We supply music schools and players from our own small instrument-making woodshop. They ask us for a Turkish-size oud, sold with a folding floor stand, and we have neither.
We need a design for both, for 300 sets a year. The shop has no press for large curved shells, and its thin boards are at most 200 mm wide.

1. The oud is fretless, with 11 strings in six courses: a single bass and five pairs. The sounding length is 585 mm, within 2 mm. The neck meets the body at a third of that length, within 2 mm, where players expect it.
2. It takes the string sets that we already stock: 0.6 to 1.0 mm thick, pulling 490 N together and up to 55 N each. It stays strung all its life.
3. Each string is tuned with the fingers, without tools, at no more than 0.6 N m. It stays where it is set.
4. The undersides of the strings stand 2 to 3.5 mm over the fingerboard at the neck joint, with the strings at pitch.
5. The oud fits our case, which measures 900 x 400 x 220 mm inside, with room for padding.
6. The oud weighs no more than 1.2 kg without its stand.
7. Players strike with a long pick and rest a forearm on the body's edge. The top must be protected in both places.
8. The stand holds the oud upright on the floor without marking its varnish. Loaded, it doesn't tip on a slope of 10 degrees. The oud comes out without tools.
9. The stand folds by hand to fit a bag pocket of 750 x 500 x 70 mm.

# The design

**490 N that never lets go**

The strings set most of this design. They pull 490 N day and night between the bridge and the tuners, and everything between must carry that within 1.2 kg.

The lengths come first. A third of 585 mm gives a 195 mm neck, so 390 mm of string lies over the body. With the bridge 100 mm from the tail, the body is 490 mm long. The case is 400 mm wide, so I take 360 mm and leave 20 mm a side for padding. A half-round bowl is then 180 mm deep. With the bridge and strings about 15 mm above the rim, the whole is 195 mm deep in a 220 mm case.

**A bowl without a press**

A pressed shell is out, so the bowl is built of walnut staves, 2.5 mm thick. I divide the half circle into 16 parts: 15 whole ribs and a half rib at each edge. Each rib is flat across and bent in one plane only. At the widest place a rib is 35 mm wide, and its seams stand 0.9 mm proud of a true circle. Half as many ribs would be 72 mm wide with seams 3.5 mm proud, so scraping them round would cut through the wood. The odd count keeps a seam off the centre line.

The ribs are bent hot over a form, and their edges are finished on a former. They are glued to each other and to two spruce blocks, with gummed paper over the seams inside. Bent maple linings widen the rim's glue seat by 4 mm.

**The top and the bridge's twist**

The top is spruce, 2 mm thick. Two leaves of 177 mm would suit our boards, but their seam would run under the bridge. I use a 194 mm middle leaf and two wings instead, so the whole bridge stands on one piece. The joined top is levelled and routed as one, with an 85 mm hole, two of 42 mm, and grooves for dark inlay rings.

The strings tie through the bridge 9 mm above the top, 10 mm above its mid-thickness. That twists the top with 490 x 10 = 4.9 N m. Seven rows of spruce braces cross the grain, and rows 1 and 2 stand 80 mm apart on either side of the bridge. If they took all the twist, each would carry about 61 N. Most braces are 12 mm high and scalloped to 6 mm at the ends; row 3 is only 5 mm high.

The bridge is rosewood, with a tie bar 11 mm deep and a foot that reaches further back. The bar alone has 1,130 mm² of glue, or 0.43 MPa in shear. The foot more than doubles that area and gives the glue a longer hold against lifting at the rear.

A rosewood veneer 0.6 mm thick covers the strip that the pick strikes. A 5 mm rosewood armrest on the lower bass edge keeps the forearm off the spruce.

**Holding the neck**

At the joint the strings run 5 mm above the neck's front edge, and the neck tries to pivot on that edge. A plain butt would hang this on end-grain glue. I use a dovetail, 25 mm long and 20 mm deep, dropped into the neck block from above and covered by the top. Its middle lies 12 mm below the pivot, so it resists 490 x 5 / 12 = 204 N. Over two flanks of 25 x 20 mm that is 0.2 MPa.

The neck is maple, half-round, and tapers from 56 to 38 mm wide. A 2 mm rosewood fingerboard lies on it and runs on over the top.

**Eleven tuners at the end of a light neck**

Geared machines would hold surely, but they hang metal at the far end of a light instrument. I choose tapered wooden pegs, held by friction in two walnut cheeks. The taper is 1:30, to suit the usual peg reamer. The pegs enter from alternate sides at 14 mm pitch. Heads on one side are therefore 28 mm apart and 20 mm across, which leaves 8 mm between them; from a single side they would collide.

A straight pegbox would make the oud about 875 mm long, with only 25 mm left for padding, and nothing would press the strings into the nut. I bend it back in a shallow S. The strings then turn down by about 68 degrees, which puts 2 x 490 x sin 34° = 548 N on the nut. The nut is acrylic and sits on 34 x 5 mm of wood, at no more than 3.2 MPa. The finial ends just short of the bowl's depth, so the head takes no extra room in the case.

The pegbox is a core with a 14 mm tenon and two glued cheeks. Both seats of each peg are cut in one pass after gluing, so they line up.

**A stand that folds flat**

A fixed stand won't fit the pocket, and a tube tripod is not woodshop work. I use two frames of 15 mm plywood, each with a front leg, cradle, upright and rear leg in one routed piece. Solid wood would have short grain somewhere round those curves. Two bought friction hinges join the heads on one axis. The frames open by 26 degrees, until a cord between them is taut.

Felt, 3 mm thick, covers the cradles and uprights. Upturned tips stop the bowl from sliding forward. A strap goes round the neck and both uprights and sticks to bought hook coins, so it peels off by hand.

**Order of work**

The ribs go on a mould with both blocks, from the middle outward. The tail cap, seam tapes and linings follow, then the neck. The top gets its rings, rosettes, braces and bridge before it closes the bowl, because the braces can't be reached later. Then come the binding, the finished pegbox, the fingerboard, pickguard and armrest. The nut, pegs and strings are last. The strings, hinges, screws, cord, paper tape and hook coins are bought. For 300 sets a year, about six a week, the moulds needed are still to be worked out.

**Check against the brief**

1. Strings and lengths: met, with 11 strings, 585 mm and a 195 mm neck.
2. String pull: to be tested on a strung oud. The 1.0 mm string passes its 1.5 mm groove and the 1.6 mm holes. The glue and nut stresses above are low, but the bridge's lift at the rear must still be summed. The braces are the open question: rows 1 and 2 would each see about 30 MPa if the top gave no help, so I want to watch the top for sinking. Its creep must be worked out before release, and rows 1 and 2 made taller if need be.
3. Tuning: to be tested. A peg's friction must hold the tautest string's 55 N x 4.05 mm = 0.22 N m. Tuning up works against both the string and that friction, so it takes at least about 0.45 N m, which leaves a narrow window up to 0.6 N m. Where a peg falls in it depends on how hard the player pushes it in. That is the price of having no gears, and it stays open: if the window proves too narrow, thinner shanks or geared pegs must replace these.
4. String height: 2.6 to 2.7 mm by the sizes. The strings' pull will change this, so it is to be tested at pitch. If it falls outside 2 to 3.5 mm, the neck's angle must be changed, as recutting the nut can lower it by less than 0.5 mm.
5. Case: met, at about 805 x 360 x 195 mm in 900 x 400 x 220 mm.
6. Mass: estimated at 0.98 kg; to be weighed.
7. Pick and forearm: both places are covered. The veneer's wear is to be tested.
8. Stand: the strap peels off without tools. Felt keeps the varnish off the wood; whether it leaves marks itself is to be tested. I estimate that it tips at 17 degrees; to be tested.
9. Folding: met, at about 680 x 420 x 59 mm over the cord's knots against 750 x 500 x 70 mm, with the cord's loose tail tucked in.

design.py (build123d, millimetres) builds the pieces and their assembly, and ends with product, the parts list, where each made piece names the folder of its shop programs. Its other words: bodies: what moves as one, the first standing still; joins: how the copies of a body hold; joints: a tree, each at 0 in the pose drawn; after: joints that move first; holds_by: the pair that keeps a setting, or hand, or load; loose: taken away before the rest moves; lifted: off the floor for this move; flexible: thin and springy; cables: drawn only; order: each copy with the way it comes from, and how far; show: about six seconds of the product at work; comes_out: pulls right out; slings: cloth or cord fast to two bodies; in_place: wound, tied or threaded where it sits; yearly: how many are made in a year; spec: the ratings, loads, sizes and flows of such a product.

FILE: design.py
"""Turkish oud in a folding stand. The oud's own axes: x to the treble side, y from the tail to the neck, z out of the rim."""
import math

from build123d import *


# Bowl
BODY_L, TAIL_FLAT, SHOULDER = 490, 35, 45  # SHOULDER: the angle at which the outline meets the neck
RIM_ARCS = [(175, 25), (110, 40), (190, 25), (490, 20), (380, 25)]  # radius and angle, from the tail
RIBS, RIB_T, RIB_STRIP, CAP_R = 15, 2.5, 38, 20  # whole ribs between two half ribs
RIB_ANGLE = 180 / (RIBS + 1)
NECK_BLOCK_L, TAIL_BLOCK_R, TAIL_BLOCK_T = 45, 33, 15
LINING_W, LINING_H, LINING_ARCS = 4, 6, [*RIM_ARCS[:-1], (RIM_ARCS[-1][0], 23)]
TAPE_W, TAPE_T, TAPE_SPAN, RIM_TAPE_SPAN = 8, 0.2, (20, 440), (22, 390)

# Top
TOP_T, LEAF_W, BINDING_W = 2, 194, 3
MAIN_Y, MAIN_R, SMALL_X, SMALL_Y, SMALL_R = 303, 42.5, 83.5, 218, 21
MAIN_RINGS, SMALL_RINGS, RING_W, RING_T, RING_PLAY = (46.5, 49), (23.5, 26), 1.2, 0.8, 0.02
PETALS, ROSETTE_TURN, ROSETTE_RIM, ROSETTE_T = 12, 12, 4.5, 2
PETAL = [(4, 0), (24, 5.4), (28.5, 4), (32.5, 0)]  # root, flank, cheek and tip in the large rosette
BARB = [(MAIN_R, -25.5), (MAIN_R, 0), (38.5, 5.5), (34.5, 10), (34.2, 0), (34.5, -10), (40, -12), (36, -16), (39, -21)]  # radius, angle
BRACES = {1: (55, 5, 12), 2: (135, 6, 12), 3: (185, 5, 5), 4: (250, 5, 12), 5: (MAIN_Y, 5, 12), 6: (356, 6, 12), 7: (398, 6, 12)}  # y, width, height
BRACE_END, SCALLOP_R, SHORT_SCALLOP_R = 6, 210, 105
BRIDGE_Y, BAR_W, BAR_L, BAR_H, BAR_SLANT, FOOT_H, BRIDGE_R = 100, 106, 11, 12, 75, 4, 1.5
FOOT_WAVE, FOOT_HORNS = [(-63, -30), (-46, -23), (-25, -21.5), (5, -26), (35, -30.5), (54, -26), (64, -18)], (18, 30)  # the horns' radii
GUARD_T = 0.6
GUARD_EDGES = [[(-64, 163), (-60, 198), (-47, 224), (-25, 233.5), (6, 231), (40, 236), (53, 230), (56, 213), (63, 198), (76, 187)],
               [(76, 187), (77, 168), (66, 143), (40, 132.5), (8, 142), (-30, 160), (-64, 163)]]
ARMREST_T, ARMREST_R, ARMREST_ARCS = 5, 2, [RIM_ARCS[0], (RIM_ARCS[1][0], 37)]
ARMREST_EDGE = [(-143, 66), (-124, 59), (-112, 43), (-94, 29), (-58, 19), (-12, 13)]

# Neck
SCALE = 585
NUT_Y = BRIDGE_Y + SCALE
NECK_L, NECK_W, NUT_W, SCARF = NUT_Y - BODY_L, 56, 38, 45
BOARD_T, BOARD_CORNER, BOARD_END = 2, 374, (-9, 353.5)
NUT_L, NUT_H, NUT_R = 5, 4, 3
GROOVE_H, GROOVE_FALL, GROOVE_RUN, GROOVE_R, GROOVE_TURN = 2.7, 8, 3.5, 2, 60
DOVETAIL_W, DOVETAIL_L, DOVETAIL_H, DOVETAIL_FLANK, DOVETAIL_R = 18, 25, 20, 80, 3.5  # width at the shoulder, length, depth under the top
TENON_W, GLUE_GAP, END_GAP = 14, 0.05, 0.5  # the pegbox's tenon; room at each side of a joint, and behind the dovetail

# Pegbox: x along the neck from the nut, y out of the neck's face, z across
SPINE_START, SPINE_HEADING, SPINE_ARCS = (-6.5, -13), -50, [(350, -13), (280, 21)]  # the line of the pegs, so that each string clears those before its own
BOX_FRONT, BOX_BACK, BOX_FLOOR, SLOT_ENDS, ROOT_DROP, BOX_COVE = 8, 12, 3, (11, 167), 18, 3.5
CORE_W, CHEEK_T, BOX_TAPER, ROOT_STOCK = 22, 6, 1.5, 1
HEEL_W, HEEL_HEADING = 23, -62  # the bevels that fair the cheeks into the neck
FINIAL_W, FINIAL_L, FINIAL_T, FINIAL_CORNER, FINIAL_R = 26, 16, 27, 11, 4
PEG_FIRST, PEG_PITCH = 18, 14
PEG_TURNS = [0, 15, 90, 60, 100, 100, 5, 70, 75, 80, 0]
PEG_L, PEG_TIP, PEG_TAPER, PEG_GRIP = 79, 6.6, 1 / 30, 0.012  # the seats fit the usual 1:30 peg reamer
SHANK_L, COLLAR_D, COLLAR_L, WAIST_D, HEAD_AT, HEAD_D, HEAD_END = 54, 10.5, 4, 8, 60, 20, 9
HOLLOW_R, HOLLOW_AT, HEAD_T, PEG_HOLE_AT = 36, 73, 4.5, 14

# Strings: (course, side of the pair), from the bass
STRINGS = [(-2.5, 0), *[(course - 1.5, side) for course in range(5) for side in (-0.5, 0.5)]]
BRIDGE_PITCH, BRIDGE_PAIR, NUT_PITCH, NUT_PAIR = 16.5, 3.2, 6.2, 2.2
BRIDGE_X = [BRIDGE_PITCH * course + BRIDGE_PAIR * side for course, side in STRINGS]
NUT_X = [NUT_PITCH * course + NUT_PAIR * side for course, side in STRINGS]
GAUGES = [1, 0.85, 0.85, 0.75, 0.75, 0.65, 0.65, 0.7, 0.7, 0.6, 0.6]
GROOVES = [1.5 if gauge > 0.9 else 1 for gauge in GAUGES]
STRING_PEGS = [10, 8, 6, 4, 2, 0, 1, 3, 5, 7, 9]
STRING_HOLE, STRING_H, WINDINGS = 1.6, 9, 2
STRING_PULL, TAUTEST = 490, 55  # newtons of all strings and of one

# Stand: a frame's x runs to the rear and its y upward
LEAN, TAIL_H, TOE, SPLAY, STANCE, LIFT_ANGLE = 15, 100, 10, 8.3, 139, 22
FRAME_T, FRAME_R, FELT_T = 15, 1.5, 3
CRADLE = [(-26, 138, 0), (-17, 165, 6), (0, 120, 8), (111, 98.5, 125), (248, 207, 160), (248, 450, 500), (183, 640, 30), (199, 679, 0)]  # x, y, radius
FRAME_BACK = [(286, 470, 300), (288, 180, 400), (350, 0, 8), (318, 0, 8), (268, 70, 80), (130, 66, 400), (-10, 94, 22), (-47, 0, 8), (-77, 0, 8)]
HINGE_EDGE = [(-75, 12), (75, 25)]  # the ends of the edge that takes the hinges: along it, and radius
HINGE_Z, HINGE_PITCH, PILOT_D, PILOT_L = 609, 80, 3, 27  # two friction hinges on one axis
HINGE_L, HINGE_W, HINGE_T, KNUCKLE, HINGE_PIN, HINGE_SPLIT = 40, 40, 5, 11, 5, 24.8
HINGE_HOLES, HINGE_HOLE, HINGE_SINK = 25, 4.3, 8.6  # the holes lie on a square
SCREW_D, SCREW_L, SCREW_HEAD = 4, 30, 8
CORD_AT, CORD_D, CORD_HOLE, KNOT_D, CORD_TAIL = (130, 81), 4, 5, 10, [(26, -16, -3), (36, -26, -33)]
STRAP_Y, STRAP_Z, STRAP_W, STRAP_T, STRAP_R, STRAP_END = 577, 7, 40, 1.5, 10, 46
COIN_D, COIN_T, COIN_AT = 22, 1, 32  # hook coins, on which the strap's loop side holds


def sin(degrees):
    return math.sin(math.radians(degrees))


def cos(degrees):
    return math.cos(math.radians(degrees))


def tan(degrees):
    return math.tan(math.radians(degrees))


def rim(inset, start=0, run=0, arcs=RIM_ARCS):
    """Half the body's outline, inset from the outside: the flat of the tail, the arcs, and a straight run to the neck."""
    with BuildLine() as line:
        edge = Line((start, inset), (TAIL_FLAT, inset))
        for radius, angle in arcs:
            edge = JernArc(edge @ 1, edge % 1, radius - inset, angle)
        if run:
            Line(edge @ 1, edge @ 1 + (edge % 1) * run)
    return line.wire()


def between(first, second):
    """The face between two curves that run side by side."""
    with BuildSketch() as sketch:
        with BuildLine():
            add([first, second])
            Line(first @ 0, second @ 0)
            Line(first @ 1, second @ 1)
        make_face()
    return sketch.sketch


def plan(inset):
    """The body seen from the front, inset from the outside."""
    edge = rim(inset, run=RIB_RUN)
    with BuildSketch() as sketch:
        with BuildLine():
            add(edge)
            Polyline(edge @ 1, (0, (edge @ 1).Y), edge @ 0)
        make_face()
        mirror(about=Plane.YZ)
        split(bisect_by=JOINT, keep=Keep.BOTTOM)
    return sketch.sketch


def seam(angle):
    """A plane through the bowl's axis, so far behind the rim."""
    return Plane.XY.rotated((0, angle, 0))


def spine(out=0):
    """The pegbox's S-curve, moved out toward its front."""
    with BuildLine() as line:
        way = Vector(cos(SPINE_HEADING), sin(SPINE_HEADING))
        point = Vector(SPINE_START) + way.rotate(Axis.Z, 90) * out
        for radius, angle in SPINE_ARCS:
            arc = JernArc(point, way, radius - out * math.copysign(1, angle), angle)
            point, way = arc @ 1, arc % 1
    return line.wire()


def along_spine(distance):
    """A place on the pegs' line, with its x toward the finial."""
    share = distance / SPINE.length
    return Plane(SPINE @ share, x_dir=SPINE % share, z_dir=(0, 0, 1)).location


def peg_place(k):
    """Pegs enter from the bass and treble sides in turn; each tip is flush with the far cheek."""
    side, at = (1 if k % 2 else -1), along_spine(PEG_FIRST + k * PEG_PITCH).position
    return Pos(at.X, at.Y, -side * (CORE_W / 2 + CHEEK_T + at.Y * tan(BOX_TAPER))) * Rot(90 - 90 * side, 0, 0) * Rot(0, 0, PEG_TURNS[k])


def cheek_place(side):
    return Pos(0, 0, side * CORE_W / 2) * Rot(side * BOX_TAPER, 0, 0)


def frame_place(side):
    """The inner face of a frame, toed in to the rear and splayed, with its rounded feet on the floor."""
    sink = FRAME_R * (sin(SPLAY) + cos(SPLAY) - 1)
    return Pos(side * STANCE, 0, -sink) * Rot(0, 0, side * TOE) * Rot(0, -side * SPLAY, 0) * Plane.YZ.location


def hinge_seat(side):
    """The back edge of a frame's head, under the hinges' axis: y down the pins, z out of the wood."""
    across = INWARD[side] * -side
    return Plane(HINGE_AXIS.position, x_dir=across, z_dir=HINGE_AXIS.direction.cross(across)).location * Pos(0, 0, -KNUCKLE / 2)


def leaf_places(side):
    return [hinge_seat(side) * Pos(0, end * HINGE_PITCH / 2) for end in (-1, 1)]


def strap_wing(side):
    """Where the strap starts to bend round a frame: x to the right, y along the bend."""
    return Pos(side * STRAP_HALF, 0) * Rot(0, 0, side * STRAP_SKEW)


def coin_place(side):
    """On the outer face of a frame, under the strap's end."""
    return STRAP * strap_wing(side) * Pos(0, 0, -STRAP_R) * Rot(0, side * STRAP_BEND, 0) * Pos(side * COIN_AT, 0, STRAP_R - COIN_T)


JOINT = Plane((0, BODY_L, 0), z_dir=(0, 1, 0))
RIM_RUN = (BODY_L - (rim(0) @ 1).Y) / cos(SHOULDER)
RIB_RUN = RIM_RUN + 2 * RIB_T  # ribs are bent long and trimmed at the neck joint
SPINE = spine()
SCARF_PLANE = Plane((0, 0, 0), z_dir=(-sin(SCARF), cos(SCARF), 0))
BACK_LINE = Axis(spine(-BOX_BACK) @ 0, SPINE % 0)  # the pegbox's back, which runs on into the neck
HEEL = BACK_LINE.intersect(SCARF_PLANE)
HOLES = [((0, MAIN_Y), MAIN_R, MAIN_RINGS), ((-SMALL_X, SMALL_Y), SMALL_R, SMALL_RINGS), ((SMALL_X, SMALL_Y), SMALL_R, SMALL_RINGS)]
OUD = Pos(0, 0, TAIL_H) * Rot(90 - LEAN, 0, 0)
PEGBOX = OUD * Pos(0, NUT_Y, TOP_T) * Plane.YZ.location
STRAP = OUD * Pos(0, STRAP_Y, STRAP_Z)
INWARD = {side: Plane(frame_place(side)).z_dir * -side for side in (-1, 1)}
HINGE_LINE = Plane(frame_place(1)).offset((FRAME_T - HINGE_HOLES) / 2).intersect(Plane.YZ)  # the screws lie in the middle of the plywood
HINGE_AXIS = Axis(HINGE_LINE.intersect(Plane.XY.offset(HINGE_Z)), HINGE_LINE.direction * math.copysign(1, HINGE_LINE.direction.Z))
OPENING = 180 - INWARD[1].get_angle(INWARD[-1])
FLANK = Plane(STRAP.inverse() * frame_place(1) * Pos(0, 0, FRAME_T + COIN_T))  # where the strap's right end lies
STRAP_BEND, STRAP_SKEW = FLANK.z_dir.get_angle(Vector(0, 0, 1)), math.degrees(math.atan2(FLANK.z_dir.Y, FLANK.z_dir.X))
STRAP_HALF = Axis((0, 0, -STRAP_R), (1, 0, 0)).intersect(FLANK.offset(-STRAP_R)).X


def make_rib(first=-0.5, last=0.5):
    """A bent stave between two seams; the half ribs at the rim end on its middle line."""
    with BuildPart() as rib:
        extrude(between(rim(0, CAP_R, RIB_RUN), rim(RIB_T, CAP_R, RIB_RUN)), RIB_STRIP / 2, both=True)
        split(bisect_by=seam(first * RIB_ANGLE), keep=Keep.BOTTOM)
        split(bisect_by=seam(last * RIB_ANGLE), keep=Keep.TOP)
        split(bisect_by=JOINT, keep=Keep.BOTTOM)
    return rib.part


def make_seam_tape(span):
    """Gummed paper, folded over the seam in the plane z = 0."""
    with BuildPart() as tape:
        extrude(Rot(0, RIB_ANGLE / 2, 0) * between(rim(RIB_T), rim(RIB_T + TAPE_T)), RIB_STRIP, both=True)
        with Locations((0, span[0], 0)):
            Box(BODY_L, span[1] - span[0], TAPE_W / 2, align=(Align.MIN, Align.MIN, Align.MAX), mode=Mode.INTERSECT)
        mirror(about=Plane.XY)
    return tape.part


def facets(apothem):
    """The bowl's section: a flat for each rib."""
    with BuildSketch() as sketch:
        RegularPolygon(apothem, 2 * (RIBS + 1), major_radius=False, rotation=RIB_ANGLE / 2)
    return sketch.sketch


def dovetail(side_gap=0, end_gap=0):
    """In plan, with a piece of its shoulder: the joint is y = 0, and the tail flares into the block."""
    length = DOVETAIL_L + end_gap
    with BuildSketch() as tail:
        Trapezoid(DOVETAIL_W + 2 * (side_gap + length / tan(DOVETAIL_FLANK)), length, DOVETAIL_FLANK, align=(Align.CENTER, Align.MAX))
        Rectangle(2 * DOVETAIL_W, 3 * DOVETAIL_R, align=(Align.CENTER, Align.MIN))
        fillet(vertices().sort_by(lambda corner: abs(corner.X))[:4], DOVETAIL_R)
    return tail.sketch


def make_neck_block():
    """z runs toward the neck from the joint's face; the top lies on y = 0 and closes the dovetail's socket."""
    low = rim(RIB_T) @ 1
    rise = BODY_L - low.Y
    with BuildPart() as block:
        loft([Pos(0, 0, -rise) * facets(low.X), facets(low.X - rise * tan(SHOULDER))], ruled=True)
        extrude(faces().sort_by(Axis.Z)[0], NECK_BLOCK_L - rise)
        split(bisect_by=Plane.XZ, keep=Keep.BOTTOM)
        extrude(Plane.XZ * dovetail(GLUE_GAP, END_GAP), DOVETAIL_H, dir=(0, 1, 0), mode=Mode.SUBTRACT)
    return block.part


def make_tail_block():
    with BuildPart() as block:
        Cylinder(TAIL_BLOCK_R, TAIL_BLOCK_T, align=(Align.CENTER, Align.CENTER, Align.MIN))
        split(bisect_by=Plane.XZ, keep=Keep.BOTTOM)
    return block.part


def make_tail_cap():
    with BuildPart() as cap:
        extrude(facets(CAP_R), RIB_T)
        split(bisect_by=Plane.XZ, keep=Keep.BOTTOM)
    return cap.part


def make_lining():
    with BuildPart() as lining:
        extrude(between(*[rim(inset, TAIL_BLOCK_R, arcs=LINING_ARCS) for inset in (RIB_T, RIB_T + LINING_W)]), LINING_H / 2, both=True)
    return lining.part


def make_binding():
    with BuildPart() as binding:
        extrude(between(rim(0, run=RIM_RUN), rim(BINDING_W, run=RIM_RUN)), TOP_T / 2, both=True)
    return binding.part


def make_top_leaf(side):
    """A middle leaf (0) and two wings, with the grain along the strings. They are joined as plain boards, and the top is then levelled and routed as one."""
    with BuildPart() as leaf:
        with BuildSketch():
            add(plan(BINDING_W))
            with Locations((side * LEAF_W, BODY_L / 2)):
                Rectangle(LEAF_W, BODY_L, mode=Mode.INTERSECT)
            for centre, radius, _ in HOLES:
                with Locations(centre):
                    Circle(radius, mode=Mode.SUBTRACT)
        extrude(amount=TOP_T)
        with BuildSketch(Plane.XY.offset(TOP_T)):
            for centre, _, rings in HOLES:
                with Locations(centre):
                    for radius in rings[::-1]:
                        Circle(radius + RING_W / 2 + RING_PLAY)
                        Circle(radius - RING_W / 2 - RING_PLAY, mode=Mode.SUBTRACT)
        extrude(amount=-RING_T, mode=Mode.SUBTRACT)
    return leaf.part


def make_ring(radius):
    """A long-grain strip, bent hot into its groove with its ends butted."""
    with BuildPart() as ring:
        with BuildSketch():
            Circle(radius + RING_W / 2)
            Circle(radius - RING_W / 2, mode=Mode.SUBTRACT)
        extrude(amount=RING_T)
    return ring.part


def make_rosette(hole_r):
    size = hole_r / MAIN_R
    petal = [Vector(point) * size for point in PETAL]
    barb = [Vector(r * size, 0).rotate(Axis.Z, angle) for r, angle in BARB]
    with BuildSketch() as openings:
        with BuildLine():
            Line(petal[:2])
            ThreePointArc(petal[1:])
            mirror(about=Plane.XZ)
        make_face()
        with BuildLine():
            RadiusArc(barb[0], barb[1], -hole_r)
            ThreePointArc(barb[1:4])
            ThreePointArc(barb[3:6])
            Polyline(barb[5:8])
            ThreePointArc(*barb[7:], barb[0])
        make_face()
    with BuildPart() as rosette:
        with BuildSketch():
            Circle(hole_r + ROSETTE_RIM)
            with PolarLocations(0, PETALS, ROSETTE_TURN):
                add(openings.sketch, mode=Mode.SUBTRACT)
        extrude(amount=ROSETTE_T)
    return rosette.part


def make_brace(row, side=0):
    """Glue face on z = 0; the ends fit the linings. Row 5 stops at the main rosette."""
    y, width, height = BRACES[row]
    with BuildPart() as brace:
        with BuildSketch() as foot:
            add(Pos(0, -y) * plan(RIB_T + LINING_W))
            Rectangle(BODY_L, width, mode=Mode.INTERSECT)
            if side:
                split(bisect_by=Plane((side * (MAIN_R + ROSETTE_RIM + 1), 0, 0), z_dir=(side, 0, 0)))
        extrude(amount=height)
        if height > BRACE_END:
            box, radius = foot.sketch.bounding_box(), SHORT_SCALLOP_R if side else SCALLOP_R
            with Locations(*[(x, 0, BRACE_END + radius) for x in (box.min.X, box.max.X)]):
                Cylinder(radius, 2 * width, rotation=(90, 0, 0), mode=Mode.SUBTRACT)
    return brace.part


def tie_bar():
    with BuildSketch() as bar:
        Trapezoid(BAR_W, BAR_L, BAR_SLANT, rotation=180, align=(Align.CENTER, Align.MIN))
    return bar.sketch


def make_bridge():
    """The tie bar's front is y = 0; the foot spreads behind it."""
    heel = BAR_W / 2 - BAR_L / tan(BAR_SLANT)
    with BuildPart() as bridge:
        extrude(tie_bar(), BAR_H)
        fillet(edges().group_by(Axis.Z)[-1], BRIDGE_R)
        with BuildSketch():
            with BuildLine():
                Spline(FOOT_WAVE)
                RadiusArc(FOOT_WAVE[-1], (heel, -BAR_L), -FOOT_HORNS[1])
                Line((heel, -BAR_L), (-heel, -BAR_L))
                RadiusArc((-heel, -BAR_L), FOOT_WAVE[0], -FOOT_HORNS[0])
            make_face()
        extrude(amount=FOOT_H)
        with BuildSketch(Plane.XZ):
            with Locations(*[(x, STRING_H) for x in BRIDGE_X]):
                Circle(STRING_HOLE / 2)
        extrude(amount=BAR_L, mode=Mode.SUBTRACT)
    return bridge.part


def make_pickguard():
    with BuildPart() as guard:
        with BuildSketch():
            with BuildLine():
                for points in GUARD_EDGES:
                    Spline(points)
            make_face()
        extrude(amount=GUARD_T)
    return guard.part


def make_armrest():
    """Its outer edge is flush with the binding."""
    outer = rim(0, arcs=ARMREST_ARCS).mirror(Plane.YZ)
    with BuildPart() as armrest:
        with BuildSketch():
            with BuildLine():
                add(outer)
                inner = Spline(outer @ 1, *ARMREST_EDGE)
                TangentArc(inner @ 1, outer @ 0, tangent=inner % 1)
            make_face()
            fillet([vertices().sort_by_distance(outer @ end)[0] for end in (0, 1)], ARMREST_R + 0.5)
        extrude(amount=ARMREST_T)
        fillet(edges().group_by(Axis.Z)[-1], ARMREST_R)
    return armrest.part


def make_neck():
    """A half cone from the body joint at y = 0. Its dovetail drops into the block; its far end is scarfed, and notched for the pegbox's tenon."""
    end = Pos(0, NECK_L, TOP_T) * Plane.YZ.location
    with BuildPart() as neck:
        Cone(NECK_W / 2, NUT_W / 2, NECK_L, rotation=(-90, 0, 0), align=(Align.CENTER, Align.CENTER, Align.MIN))
        split(bisect_by=Plane.XY.offset(TOP_T), keep=Keep.BOTTOM)
        split(bisect_by=Plane(end * SCARF_PLANE.location))
        extrude(dovetail(), DOVETAIL_H, dir=(0, 0, -1))
        extrude(end * pegbox_side(), TENON_W / 2 + GLUE_GAP, both=True, mode=Mode.SUBTRACT)
    return neck.part


def make_fingerboard():
    """It runs on over the top: round on the bass side, and up to the main ring on the treble side."""
    def half(y):
        return NUT_W / 2 + (NECK_W - NUT_W) / 2 * (NUT_Y - y) / NECK_L

    with BuildPart() as board:
        with BuildSketch():
            with BuildLine():
                sides = Polyline((half(MAIN_Y), MAIN_Y), (half(NUT_Y), NUT_Y), (-half(NUT_Y), NUT_Y), (-half(BOARD_CORNER), BOARD_CORNER))
                TangentArc(sides @ 1, BOARD_END, tangent=sides % 1)
                Polyline(BOARD_END, (0, MAIN_Y), sides @ 0)
            make_face()
            with Locations((0, MAIN_Y)):
                Circle(MAIN_RINGS[-1] + RING_W / 2, mode=Mode.SUBTRACT)
        extrude(amount=BOARD_T)
    return board.part


def groove(above):
    """A line above a groove's floor. It falls from the nut's front edge, where the string must leave, and rounds off toward the pegs."""
    start = Vector(0, GROOVE_H) + Vector(-1, above).rotate(Axis.Z, -GROOVE_FALL)
    with BuildLine() as line:
        ramp = PolarLine(start, GROOVE_RUN + 1, -GROOVE_FALL)
        JernArc(ramp @ 1, ramp % 1, GROOVE_R + above, -GROOVE_TURN)
    return Plane.YZ.location * line.wire()


def make_nut():
    with BuildPart() as nut:
        Box(NUT_W, NUT_L, NUT_H, align=(Align.CENTER, Align.MIN, Align.MIN))
        fillet(edges().group_by(Axis.Z)[-1].sort_by(Axis.Y)[-1], NUT_R)
        for x, wide in zip(NUT_X, GROOVES):
            path = Pos(x, 0) * groove(NUT_H / 2)
            with BuildSketch(Plane(path @ 0, x_dir=(1, 0, 0), z_dir=path % 0)):
                SlotOverall(NUT_H, wide, rotation=90)
            sweep(path=path, mode=Mode.SUBTRACT)
    return nut.part


def pegbox_side():
    """Core and cheeks as they are glued up: the tenon, the nut's seat with stock on it, and the S-curve."""
    front, back = spine(BOX_FRONT), spine(-BOX_BACK)
    with BuildSketch() as side:
        with BuildLine():
            add([front, back])
            Polyline(back @ 0, BACK_LINE.intersect(Plane.XZ.offset(-ROOT_STOCK)), (0, ROOT_STOCK), front @ 0)
            Line(front @ 1, back @ 1)
        make_face()
        with Locations((NUT_L, ROOT_STOCK)):
            Rectangle(2 * NUT_L, ROOT_DROP, align=Align.MAX)
        fillet(vertices().sort_by_distance((NUT_L, -ROOT_DROP))[0], BOX_COVE)
    return side.sketch

def core_side():
    """The pegbox's side less the slot for the strings."""
    floor = spine(BOX_FLOOR - BOX_BACK)
    floor = floor.trim(*[at / floor.length for at in SLOT_ENDS])
    mouth = [(along_spine(at) * Pos(0, 3 * BOX_BACK)).position for at in SLOT_ENDS[::-1]]
    with BuildSketch() as side:
        add(pegbox_side())
        with BuildLine():
            add(floor)
            Polyline(floor @ 1, *mouth, (NUT_L, 0), (NUT_L, -ROOT_DROP), floor @ 0)
        make_face(mode=Mode.SUBTRACT)
        fillet([vertices().sort_by_distance(floor @ end)[0] for end in (0, 1)], BOX_COVE)
    return side.sketch


def make_pegbox_core():
    """Tenon, root block, thin back and end block in one wedge. The strings press the tenon's back on the floor of the neck's notch and the shoulders on the scarf, so the joint is pulled shut."""
    with BuildPart() as core:
        extrude(core_side(), CORE_W / 2, both=True)
        split(bisect_by=SCARF_PLANE, keep=Keep.BOTTOM)
        extrude(core_side(), TENON_W / 2, both=True)
        split(bisect_by=Plane.XZ)
        split(bisect_by=Plane(cheek_place(1)), keep=Keep.BOTTOM)
        split(bisect_by=Plane(cheek_place(-1)), keep=Keep.TOP)
    return core.part


def make_cheek(side):
    """Inner face on z = 0. Root, heel and seats are cut in the glued box, each peg's two seats in one pass; a seat is a little under its peg, so that the taper grips."""
    own, seat = cheek_place(side).inverse(), (PEG_TIP - PEG_GRIP) / 2
    bevel = Plane(HEEL + (0, 0, side * HEEL_W / 2), z_dir=(sin(HEEL_HEADING), -cos(HEEL_HEADING), side))
    with BuildPart() as cheek:
        extrude(pegbox_side(), CHEEK_T, dir=(0, 0, side))
        for plane in (-Plane.XZ, SCARF_PLANE, bevel):
            split(bisect_by=Plane(own * plane.location), keep=Keep.BOTTOM)
        with Locations(*[own * peg_place(k) * Pos(0, 0, -1) for k in range(len(STRINGS))]):
            Cone(seat - PEG_TAPER / 2, seat + PEG_TAPER / 2 * (SHANK_L - 1), SHANK_L, align=(Align.CENTER, Align.CENTER, Align.MIN), mode=Mode.SUBTRACT)
    return cheek.part


def make_finial():
    """Glue face on y = 0; z toward the front."""
    with BuildPart() as finial:
        with BuildSketch():
            Rectangle(FINIAL_W, FINIAL_L, align=(Align.CENTER, Align.MIN))
            fillet(vertices().group_by(Axis.Y)[-1], FINIAL_CORNER)
        extrude(amount=FINIAL_T)
        fillet(edges().group_by(Axis.Z)[-1], FINIAL_R)
    return finial.part


def peg_profile():
    """Radius and length, from the tip: shank, collar, waist and head."""
    root = (PEG_TIP + PEG_TAPER * SHANK_L) / 2
    with BuildLine() as line:
        Line((PEG_TIP / 2, 0), (root, SHANK_L))
        ThreePointArc((root, SHANK_L), (COLLAR_D / 2, SHANK_L + COLLAR_L / 2), (root, SHANK_L + COLLAR_L))
        ThreePointArc((root, SHANK_L + COLLAR_L), (WAIST_D / 2, HEAD_AT - 0.75), (root, HEAD_AT + 0.5))
        ThreePointArc((root, HEAD_AT + 0.5), (HEAD_D / 2, (HEAD_AT + PEG_L) / 2), (HEAD_END / 2, PEG_L))
    return line.wire()


def make_peg():
    profile = peg_profile()
    with BuildPart() as peg:
        with BuildSketch(Plane.XZ):
            with BuildLine():
                add(profile)
                Polyline(profile @ 1, (0, PEG_L), (0, 0), profile @ 0)
            make_face()
        revolve()
        with Locations(*[(side * (HOLLOW_R + HEAD_T / 2), 0, HOLLOW_AT) for side in (-1, 1)]):
            Cylinder(HOLLOW_R, 2 * HEAD_D, rotation=(90, 0, 0), mode=Mode.SUBTRACT)
        with Locations((0, 0, PEG_HOLE_AT)):
            Cylinder(STRING_HOLE / 2, HEAD_D, rotation=(0, 90, 0), mode=Mode.SUBTRACT)
    return peg.part


def rounded_path(corners):
    with BuildLine() as line:
        FilletPolyline([corner[:2] for corner in corners], radius=[corner[2] for corner in corners[1:-1]])
    return line.wire()


def frame_outline():
    head = [(*tuple((frame_place(1).inverse() * hinge_seat(1) * Pos(0, along)).position)[:2], radius) for along, radius in HINGE_EDGE]
    return Wire([*rounded_path(CRADLE).edges(), *rounded_path([CRADLE[-1], *head, *FRAME_BACK, CRADLE[0]]).edges()])


def hinge_holes(side):
    """Where the hinges' screws enter a frame: z out of the wood."""
    return [place * Pos(side * HINGE_HOLES / 2, end * HINGE_HOLES / 2) for place in leaf_places(side) for end in (-1, 1)]


def make_frame(side):
    """Front leg, cradle, upright and rear leg in one piece of plywood; inner face on z = 0."""
    own = frame_place(side).inverse()
    with BuildPart() as frame:
        with BuildSketch():
            make_face(frame_outline().edges())
            with Locations(CORD_AT):
                Circle(CORD_HOLE / 2, mode=Mode.SUBTRACT)
        extrude(amount=FRAME_T, dir=(0, 0, side))
        fillet([edge for face in faces().filter_by(Plane.XY) for edge in face.outer_wire().edges()], FRAME_R)
        with Locations(*[own * hole for hole in hinge_holes(side)]):
            Hole(PILOT_D / 2, PILOT_L)
    return frame.part


def make_liner():
    """Felt over the tip, the cradle and the upright."""
    path = rounded_path(CRADLE)
    with BuildPart() as liner:
        extrude(Face(path.offset_2d(FELT_T, side=Side.LEFT)), FRAME_T, dir=(0, 0, 1))
    return liner.part


def make_strap():
    """A band of loop velour over the strings and round both uprights."""
    with BuildPart() as strap:
        with BuildSketch(Plane(strap_wing(1) * Plane.XZ.location)):
            with BuildLine():
                bend = JernArc((0, 0), (1, 0), STRAP_R, -STRAP_BEND)
                PolarLine(bend @ 1, STRAP_END, -STRAP_BEND)
                offset(amount=STRAP_T, side=Side.LEFT)
            make_face()
        extrude(amount=STRAP_W / 2 / cos(STRAP_SKEW), both=True)
        mirror(about=Plane.YZ)
        with BuildSketch():
            Trapezoid(2 * STRAP_HALF + STRAP_W * tan(STRAP_SKEW), STRAP_W, 90 - STRAP_SKEW)
        extrude(amount=STRAP_T)
    return strap.part


def make_cord():
    """Through both frames along x, with a stopper knot outside each and a tail on the right."""
    inner, outer = [(frame_place(1) * Pos(*CORD_AT, z)).position for z in (0, FRAME_T + KNOT_D / 2 - 0.5)]
    knot, bend = outer - Vector(0, inner.Y, inner.Z), Vector(inner.X, 0, 0) + INWARD[1] * 2
    with BuildPart() as cord:
        with BuildLine() as path:
            FilletPolyline((-knot.X, knot.Y, knot.Z), (-bend.X, bend.Y, bend.Z), bend, knot, radius=CORD_D * 2)
            Spline(knot, *[knot + step for step in CORD_TAIL], tangents=[-INWARD[1], (0, 0, -1)])
        with BuildSketch(Plane(path.wire() @ 0, z_dir=path.wire() % 0)):
            Circle(CORD_D / 2)
        sweep(path=path.wire())
        with Locations(knot, (-knot.X, knot.Y, knot.Z)):
            Sphere(KNOT_D / 2)
    return cord.part


def make_hinge_leaf(side):
    """Torque hinge 40 x 40: the left leaf has the longer barrel, and the right one rubs on the pin."""
    plate, joint = (HINGE_W - KNUCKLE) / 2 - 0.3, HINGE_SPLIT - HINGE_L / 2
    low, high = (joint + 0.2, HINGE_L / 2) if side > 0 else (-HINGE_L / 2, joint)
    with BuildPart() as leaf:
        with Locations((side * (HINGE_W - plate) / 2, 0, HINGE_T / 2)):
            Box(plate, HINGE_L, HINGE_T)
        fillet(edges().filter_by(Axis.Z).sort_by(lambda edge: side * edge.center().X)[-2:], 3)
        with Locations((side * (KNUCKLE / 4 + 0.2), (low + high) / 2, HINGE_T / 2)):
            Box(KNUCKLE / 2 + 0.4, high - low, HINGE_T)
        with Locations(Location((0, (low + high) / 2, KNUCKLE / 2), (90, 0, 0))):
            Cylinder(KNUCKLE / 2, high - low)
            Cylinder(HINGE_PIN / 2 + 0.02, high - low, mode=Mode.SUBTRACT)
        with Locations((side * HINGE_HOLES / 2, 0, HINGE_T)), GridLocations(0, HINGE_HOLES, 1, 2):
            CounterSinkHole(HINGE_HOLE / 2, HINGE_SINK / 2, counter_sink_angle=90)
    return leaf.part


def make_hinge_pin():
    with BuildPart() as pin:
        with Locations((0, 0, KNUCKLE / 2)):
            Cylinder(HINGE_PIN / 2, HINGE_L - 1, rotation=(90, 0, 0))
    return pin.part


def make_hook_coin():
    with BuildPart() as coin:
        Cylinder(COIN_D / 2, COIN_T, align=(Align.CENTER, Align.CENTER, Align.MIN))
    return coin.part


def make_wood_screw():
    """Countersunk; the top of its head is z = 0."""
    with BuildPart() as screw:
        with BuildSketch(Plane.XZ):
            Polygon((0, -SCREW_L), (0.15, -SCREW_L), (SCREW_D / 2, 1.2 * SCREW_D - SCREW_L), (SCREW_D / 2, (SCREW_D - SCREW_HEAD) / 2), (SCREW_HEAD / 2, 0), (0, 0), align=None)
        revolve()
    return screw.part


if __name__ == "__main__":
    rib, tape, rim_tape, lining, binding = make_rib(), make_seam_tape(TAPE_SPAN), make_seam_tape(RIM_TAPE_SPAN), make_lining(), make_binding()
    small_rosette, small_rings, peg = make_rosette(SMALL_R), [make_ring(r) for r in SMALL_RINGS], make_peg()
    liner, wood_screw, coin = make_liner(), make_wood_screw(), make_hook_coin()
    left_leaf, right_leaf, pin = make_hinge_leaf(-1), make_hinge_leaf(1), make_hinge_pin()
    END_ON, ON_TOP, INLAID = Rot(-90, 0, 0), OUD * Pos(0, 0, TOP_T), OUD * Pos(0, 0, TOP_T - RING_T)
    under = {row: OUD * Pos(0, BRACES[row][0]) * Rot(0, 180, 0) for row in BRACES}
    assembly = Compound(children=[
        frame_place(-1) * make_frame(-1),  # Left frame-1
        frame_place(1) * make_frame(1),  # Right frame-1
        *[place * liner for place in (frame_place(-1) * Pos(0, 0, -FRAME_T), frame_place(1))],  # Liner
        *[place * left_leaf for place in leaf_places(-1)],  # Left hinge leaf
        *[place * right_leaf for place in leaf_places(1)],  # Right hinge leaf
        *[place * pin for place in leaf_places(-1)],  # Hinge pin
        *[hole * Pos(0, 0, HINGE_T - (HINGE_SINK - SCREW_HEAD) / 2) * wood_screw for side in (-1, 1) for hole in hinge_holes(side)],  # Hinge screw
        Pos(0, *tuple((frame_place(1) * Pos(CORD_AT)).position)[1:]) * make_cord(),  # Cord-1
        STRAP * make_strap(),  # Strap-1
        *[coin_place(side) * coin for side in (-1, 1)],  # Hook coin
        OUD * Pos(0, BODY_L) * END_ON * make_neck_block(),  # Neck block-1
        OUD * Pos(0, RIB_T) * END_ON * make_tail_block(),  # Tail block-1
        OUD * END_ON * make_tail_cap(),  # Tail cap-1
        OUD * make_rib(0, 0.5),  # Treble rib-1
        *[OUD * Rot(0, k * RIB_ANGLE, 0) * rib for k in range(1, RIBS + 1)],  # Rib
        OUD * Rot(0, 180, 0) * make_rib(-0.5, 0),  # Bass rib-1
        *[OUD * Rot(0, (k + 0.5) * RIB_ANGLE, 0) * tape for k in range(1, RIBS)],  # Seam tape
        *[OUD * Rot(0, (k + 0.5) * RIB_ANGLE, 0) * rim_tape for k in (0, RIBS)],  # Rim tape
        *[OUD * Pos(0, 0, -LINING_H / 2) * Rot(0, turn, 0) * lining for turn in (0, 180)],  # Lining
        OUD * make_top_leaf(0),  # Soundboard middle-1
        OUD * make_top_leaf(1),  # Treble wing-1
        OUD * make_top_leaf(-1),  # Bass wing-1
        *[OUD * Pos(0, 0, TOP_T / 2) * Rot(0, turn, 0) * binding for turn in (0, 180)],  # Binding
        under[1] * make_brace(1),  # Brace 1-1
        under[2] * make_brace(2),  # Brace 2-1
        under[3] * make_brace(3),  # Brace 3-1
        under[4] * make_brace(4),  # Brace 4-1
        under[5] * make_brace(5, -1),  # Brace 5 treble-1
        under[5] * make_brace(5, 1),  # Brace 5 bass-1
        under[6] * make_brace(6),  # Brace 6-1
        under[7] * make_brace(7),  # Brace 7-1
        OUD * Pos(0, MAIN_Y, -ROSETTE_T) * make_rosette(MAIN_R),  # Large rosette-1
        *[OUD * Pos(x, SMALL_Y, -ROSETTE_T) * small_rosette for x in (SMALL_X, -SMALL_X)],  # Small rosette
        INLAID * Pos(0, MAIN_Y) * make_ring(MAIN_RINGS[0]),  # Large inner ring-1
        INLAID * Pos(0, MAIN_Y) * make_ring(MAIN_RINGS[1]),  # Large outer ring-1
        *[INLAID * Pos(x, SMALL_Y) * small_rings[0] for x in (SMALL_X, -SMALL_X)],  # Small inner ring
        *[INLAID * Pos(x, SMALL_Y) * small_rings[1] for x in (SMALL_X, -SMALL_X)],  # Small outer ring
        ON_TOP * Pos(0, BRIDGE_Y) * make_bridge(),  # Bridge-1
        ON_TOP * make_pickguard(),  # Pickguard-1
        ON_TOP * make_armrest(),  # Armrest-1
        OUD * Pos(0, BODY_L) * make_neck(),  # Neck-1
        ON_TOP * make_fingerboard(),  # Fingerboard-1
        ON_TOP * Pos(0, NUT_Y) * make_nut(),  # Nut-1
        PEGBOX * make_pegbox_core(),  # Pegbox core-1
        PEGBOX * cheek_place(1) * make_cheek(1),  # Treble cheek-1
        PEGBOX * cheek_place(-1) * make_cheek(-1),  # Bass cheek-1
        PEGBOX * along_spine(SPINE.length) * Plane((0, -BOX_BACK, 0), x_dir=(0, 0, 1), z_dir=(0, 1, 0)).location * make_finial(),  # Finial-1
        *[PEGBOX * peg_place(k) * peg for k in range(len(STRINGS))],  # Peg
    ])


def copies(piece, count):
    return [f"{piece}-{n + 1}" for n in range(count)]


def made(names, material, finish):
    return {name: {"folder": name.lower().replace(" ", "_"), "material": material, "finish": finish} for name in names}


def world(place, *point):
    return list((place * Pos(*point)).position)


def way(place, *direction):
    return list(Vector(world(place, *direction)) - place.position)


def put(names, direction, travel):
    """A step of the assembly, from a direction in the oud's axes."""
    return {"put": names, "from": way(OUD, *direction), "travel": travel}


def string(k):
    """Tied round the bar, over the nut, and wound from its peg's hole toward the head. The outer strings take the far pegs, so none crosses another."""
    peg, x, high = STRING_PEGS[k], BRIDGE_X[k], TOP_T + STRING_H
    back, over, bed = BRIDGE_Y - BAR_L - 1, TOP_T + BAR_H + GAUGES[k] / 2, Pos(NUT_X[k], NUT_Y, TOP_T) * groove(GAUGES[k] / 2)
    nut = Vector(NUT_X[k], NUT_Y, TOP_T + GROOVE_H + GAUGES[k] / 2)
    run = nut - (x, BRIDGE_Y, high)
    shank = OUD.inverse() * PEGBOX * along_spine(PEG_FIRST + peg * PEG_PITCH)
    hole, lay = PEGBOX * peg_place(peg) * Pos(0, 0, PEG_HOLE_AT), GAUGES[k] * (1 if peg % 2 else -1)
    turns = [shank * Pos(0, 0, hole.position.X + lay * (WINDINGS - n / 4)) * Rot(0, 0, -90 * n) * Pos(0, PEG_TIP / 2 + 0.8) for n in range(4 * WINDINGS)]
    fall = turns[0].position - bed @ 1
    points = [((x, BRIDGE_Y + 2, high), (0, -1, 2)), ((x, BRIDGE_Y - 2, over), (0, -1, 0)), ((x, back + 3, over), (0, -1, 0)), ((x, back, (over + high) / 2), (0, 0, -1)),
              ((x, back + 2, high), (0, 1, 0)), ((x, BRIDGE_Y, high), run), (nut, run), (bed @ 0.65, bed % 0.65), (bed @ 1, fall),
              (turns[0].position, fall), *[(turn.position, way(turn, 1, 0, 0)) for turn in turns[1:]]]
    return {"d": GAUGES[k], "finish": "silver" if k < 7 else "#c9c9cc plastic",
            "through": [*[["oud", world(OUD, *point), way(OUD, *Vector(heading).normalized())] for point, heading in points], [f"peg {peg + 1}", world(hole, 0, 0, 0), way(hole, 1, 0, 0)]]}


def string_loads():
    """The strings pull the bridge and every peg toward the nut, which bears their sum. Together the forces cancel within the oud."""
    nut, pulls = Vector(world(OUD, 0, NUT_Y + GROOVE_RUN, TOP_T + GROOVE_H)), [TAUTEST] + [(STRING_PULL - TAUTEST) / (len(STRINGS) - 1)] * (len(STRINGS) - 1)
    ends = [("Bridge-1", STRING_PULL, world(OUD, 0, BRIDGE_Y - BAR_L, TOP_T + STRING_H)),
            *[(PEGS[peg], pull, world(PEGBOX * peg_place(peg), 0, 0, PEG_HOLE_AT)) for peg, pull in zip(STRING_PEGS, pulls)]]
    forces = [(copy, (nut - Vector(at)).normalized() * newtons, at) for copy, newtons, at in ends]
    forces.insert(1, ("Nut-1", -sum((force for _, force, _ in forces), Vector()), list(nut)))
    return [{"on": copy, "newtons": round(force.length, 1), "way": list(force.normalized()), "at": at} for copy, force, at in forces]


STAVES, PEGS = ["Treble rib-1", *copies("Rib", RIBS), "Bass rib-1"], copies("Peg", len(STRINGS))
TAPES = ["Rim tape-1", *copies("Seam tape", RIBS - 1), "Rim tape-2"]
LEAVES, WINGS = ["Soundboard middle-1", "Treble wing-1", "Bass wing-1"], ["Treble wing-1", "Bass wing-1"]
BRACE_NAMES = ["Brace 1", "Brace 2", "Brace 3", "Brace 4", "Brace 5 treble", "Brace 5 bass", "Brace 6", "Brace 7"]
RING_NAMES = ["Large inner ring", "Large outer ring", "Small inner ring", "Small outer ring"]
STICKS, CHEEKS = [f"{name}-1" for name in BRACE_NAMES], ["Treble cheek-1", "Bass cheek-1"]
RINGS = ["Large inner ring-1", "Large outer ring-1", *copies("Small inner ring", 2), *copies("Small outer ring", 2)]
ROSETTES = ["Large rosette-1", *copies("Small rosette", 2)]
HINGE = {"bought": "torque hinge 40 x 40, left, 0.8 N m, for M4", "material": "zinc die-cast", "finish": "black powder coated"}
HINGES, SCREWS = [[f"{part}-{n}" for part in ("Left hinge leaf", "Right hinge leaf", "Hinge pin")] for n in (1, 2)], copies("Hinge screw", 8)
TAPE = {"bought": "gummed paper tape 8 mm", "material": "card", "finish": "#b99a6b paint", "grams": 0.6, "flexible": True}
EBONY, IVORY, STAIN = "#17151a rosewood", "#f2efe6 plastic", "mahogany"
GLUED = [*zip(STAVES, STAVES[1:]), *[(stave, block) for stave in STAVES for block in ("Neck block-1", "Tail block-1")], ("Tail cap-1", "Tail block-1"),
         *zip(TAPES, STAVES), *zip(TAPES, STAVES[1:]), ("Lining-1", STAVES[0]), ("Lining-2", STAVES[-1]),
         *[(LEAVES[0], other) for other in [*WINGS, *STICKS, *RINGS, *ROSETTES, "Neck block-1", "Tail block-1", *copies("Lining", 2), "Bridge-1", "Pickguard-1", "Armrest-1", "Fingerboard-1"]],
         *[(wing, stick) for wing, skip in zip(WINGS, ("Brace 5 bass-1", "Brace 5 treble-1")) for stick in STICKS if stick != skip],
         *zip(WINGS, copies("Lining", 2)), *zip(WINGS, copies("Binding", 2)), *zip(WINGS, ROSETTES[1:]), ("Binding-1", STAVES[0]), ("Binding-2", STAVES[-1]), ("Armrest-1", "Bass wing-1"),
         *[(stick, lining) for lining, skip in zip(copies("Lining", 2), ("Brace 5 bass-1", "Brace 5 treble-1")) for stick in STICKS if stick != skip],
         *zip(WINGS, RINGS[2:4]), *zip(WINGS, RINGS[4:]), *[(binding, LEAVES[0]) for binding in copies("Binding", 2)],
         *[("Neck-1", other) for other in ("Neck block-1", LEAVES[0], "Fingerboard-1", "Pegbox core-1", *CHEEKS)],
         *[("Pegbox core-1", other) for other in (*CHEEKS, "Fingerboard-1", "Finial-1", "Nut-1")], *[(cheek, piece) for cheek in CHEEKS for piece in ("Nut-1", "Finial-1")]]
LIFT_OUT = [0, -sin(LIFT_ANGLE), cos(LIFT_ANGLE)]

product = {
    "name": "Oud on a folding stand",
    "yearly": 300,

    "pieces": {  # the bowl and the pegbox are varnished after gluing, and the neck and the frames are stained first
        **made(["Rib", "Treble rib", "Bass rib", "Tail cap", "Pegbox core", "Treble cheek", "Bass cheek"], "walnut", "walnut"),
        **made(["Neck block", "Tail block", "Soundboard middle", "Treble wing", "Bass wing", *BRACE_NAMES], "spruce", "spruce"),
        **made(["Armrest"], "rosewood", "#34160f rosewood"),
        **made(["Bridge", "Pickguard", "Fingerboard", "Finial", "Peg", "Binding", *RING_NAMES], "rosewood", EBONY),
        **made(["Large rosette", "Small rosette", "Nut"], "acrylic", IVORY),
        **made(["Neck"], "maple", "walnut"),
        **made(["Lining"], "maple", "maple"),
        **made(["Left frame", "Right frame"], "plywood", STAIN),
        **made(["Liner"], "felt", "black felt"),
        **made(["Strap"], "fabric", "#3a0d14 fabric"),
        "Seam tape": TAPE, "Rim tape": TAPE,
        "Left hinge leaf": {**HINGE, "grams": 32.5}, "Right hinge leaf": {**HINGE, "grams": 26.6},
        "Hinge pin": {**HINGE, "material": "stainless steel 303", "finish": "stainless steel", "grams": 6},
        "Hinge screw": {"bought": f"WOOD {SCREW_D}x{SCREW_L}"},
        "Hook coin": {"bought": "self-adhesive hook coin 22 mm", "material": "fabric", "finish": "black fabric", "grams": 0.2},
        "Cord": {"bought": "braided cord 4 mm", "material": "fabric", "finish": "grey fabric", "grams": 4, "flexible": True}},
    "bodies": {
        "left frame": ["Left frame-1", "Liner-1", *copies("Left hinge leaf", 2)],
        "right frame": ["Right frame-1", "Liner-2", *copies("Right hinge leaf", 2), *SCREWS[4:], "Hook coin-2"],
        "strap": ["Strap-1"],
        "oud": sorted({copy for pair in GLUED for copy in pair}),
        **{f"peg {k + 1}": [peg] for k, peg in enumerate(PEGS)}},
    "joins": [*[[*pair, "glue"] for pair in GLUED],
              *[join for n, frame in ((1, "Left frame-1"), (2, "Right frame-1")) for join in ([f"Liner-{n}", frame, "glue"], [f"Hook coin-{n}", frame, "glue"], ["Cord-1", frame, "tie"])]],
    "joints": [
        {"name": "strap off", "type": "slide", "on": "left frame", "moves": "strap", "at": list(STRAP.position), "axis": LIFT_OUT, "range": [0, 350], "loose": True},
        {"name": "lift out", "type": "slide", "on": "left frame", "moves": "oud", "at": [0, 0, TAIL_H], "axis": LIFT_OUT, "range": [0, 250], "loose": True, "after": {"strap off": 350}},
        # The hinges' friction holds the frames where they are left; the cord sets how far they open
        {"name": "fold", "type": "hinge", "on": "left frame", "moves": "right frame", "at": list(HINGE_AXIS.position), "axis": list(-HINGE_AXIS.direction), "range": [0, OPENING],
         "holds_by": HINGES[0][:2], "lifted": True, "after": {"strap off": 350, "lift out": 250}},
        # A peg wedges in both cheeks, as hard as it is pushed in; its seats, cut in line in the glued box, only need smoothing with the hand reamer
        *[{"name": f"peg {k + 1}", "type": "turn-slide", "on": "oud", "moves": f"peg {k + 1}", "at": world(PEGBOX * peg_place(k), 0, 0, PEG_HOLE_AT), "axis": way(PEGBOX * peg_place(k), 0, 0, 1),
           "range": [0, 40], "comes_out": True, "holds_by": [peg, CHEEKS[1 - k % 2]]} for k, peg in enumerate(PEGS)]],
    "slings": [["Cord-1", "left frame", "right frame"]],
    "cables": [string(k) for k in range(len(STRINGS))],
    "order": [
        {"put": ["Left frame-1"]},
        {"put": ["Liner-1"], "from": list(INWARD[-1]), "travel": 30},
        *[{"put": hinge, "from": way(hinge_seat(-1), 0, 0, 1), "travel": 30} for hinge in HINGES],
        {"put": SCREWS[:4], "from": way(hinge_seat(-1), 0, 0, 1), "travel": 40},
        {"group": "right side", "steps": [{"put": ["Right frame-1"]}, {"put": ["Liner-2"], "from": list(INWARD[1]), "travel": 30}]},
        {"put": ["@right side"], "from": list(-INWARD[1]), "travel": 60},
        {"put": SCREWS[4:], "from": way(hinge_seat(1), 0, 0, 1), "travel": 40},
        *[{"put": [coin], "from": list(-INWARD[side]), "travel": 20} for coin, side in (("Hook coin-1", -1), ("Hook coin-2", 1))],
        {"put": ["Cord-1"], "in_place": "tied"},
        {"group": "oud", "steps": [
            {"put": [STAVES[8]]},  # the bowl is laid up on a solid mould, which holds both blocks and the ribs' curve
            put(["Neck block-1"], (0, 0, 1), 100), put(["Tail block-1"], (0, 0, 1), 100),
            *[put([STAVES[k]], (cos(k * RIB_ANGLE), 0, -sin(k * RIB_ANGLE)), 80) for n in range(1, 9) for k in (8 - n, 8 + n)],
            put(["Tail cap-1"], (0, -1, 0), 20),
            put(TAPES, (0, 0, 1), 200),
            put(copies("Lining", 2), (0, 0, 1), 30),
            put(["Neck-1"], (0, 0, 1), 40),
            # The top is routed once its leaves are joined, and the pegbox's root and seats once its cheeks are on
            {"group": "top", "steps": [{"put": [LEAVES[0]]}, put(WINGS, (0, 0, 1), 20), put(RINGS, (0, 0, 1), 10), put(ROSETTES, (0, 0, -1), 20), put(STICKS, (0, 0, -1), 30), put(["Bridge-1"], (0, 0, 1), 30)]},
            put(["@top"], (0, 0, 1), 80),  # the rim is levelled and the braces' ends are pared to fit first
            *[put([binding], (0, 0, 1), 20) for binding in copies("Binding", 2)],
            {"group": "pegbox", "steps": [{"put": ["Pegbox core-1"]}, put([CHEEKS[0]], (1, 0, 0), 30), put([CHEEKS[1]], (-1, 0, 0), 30), put(["Finial-1"], (0, 1, -1), 30)]},
            put(["@pegbox"], (0, 1, 0), 50), put(["Fingerboard-1", "Pickguard-1", "Armrest-1"], (0, 0, 1), 30), put(["Nut-1"], (0, 0, 1), 20),
            put(PEGS[0::2], (-1, 0, 0), 50), put(PEGS[1::2], (1, 0, 0), 50)]},  # the strings are tied on and tuned next
        {"put": ["@oud"], "from": LIFT_OUT, "travel": 400},
        {"put": ["Strap-1"], "from": LIFT_OUT, "travel": 150}],
    "show": [*[{"move": {f"peg {k + 1}.turn": side * turn for k in range(side > 0, len(PEGS), 2)}, "seconds": 0.8} for side in (-1, 1) for turn in (180, 0)],
             *[{"move": move, "seconds": 0.8} for move in ({"strap off": 350}, {"lift out": 130}, {"lift out": 0}, {"strap off": 0})]],
    "spec": {"loads": string_loads()},
}
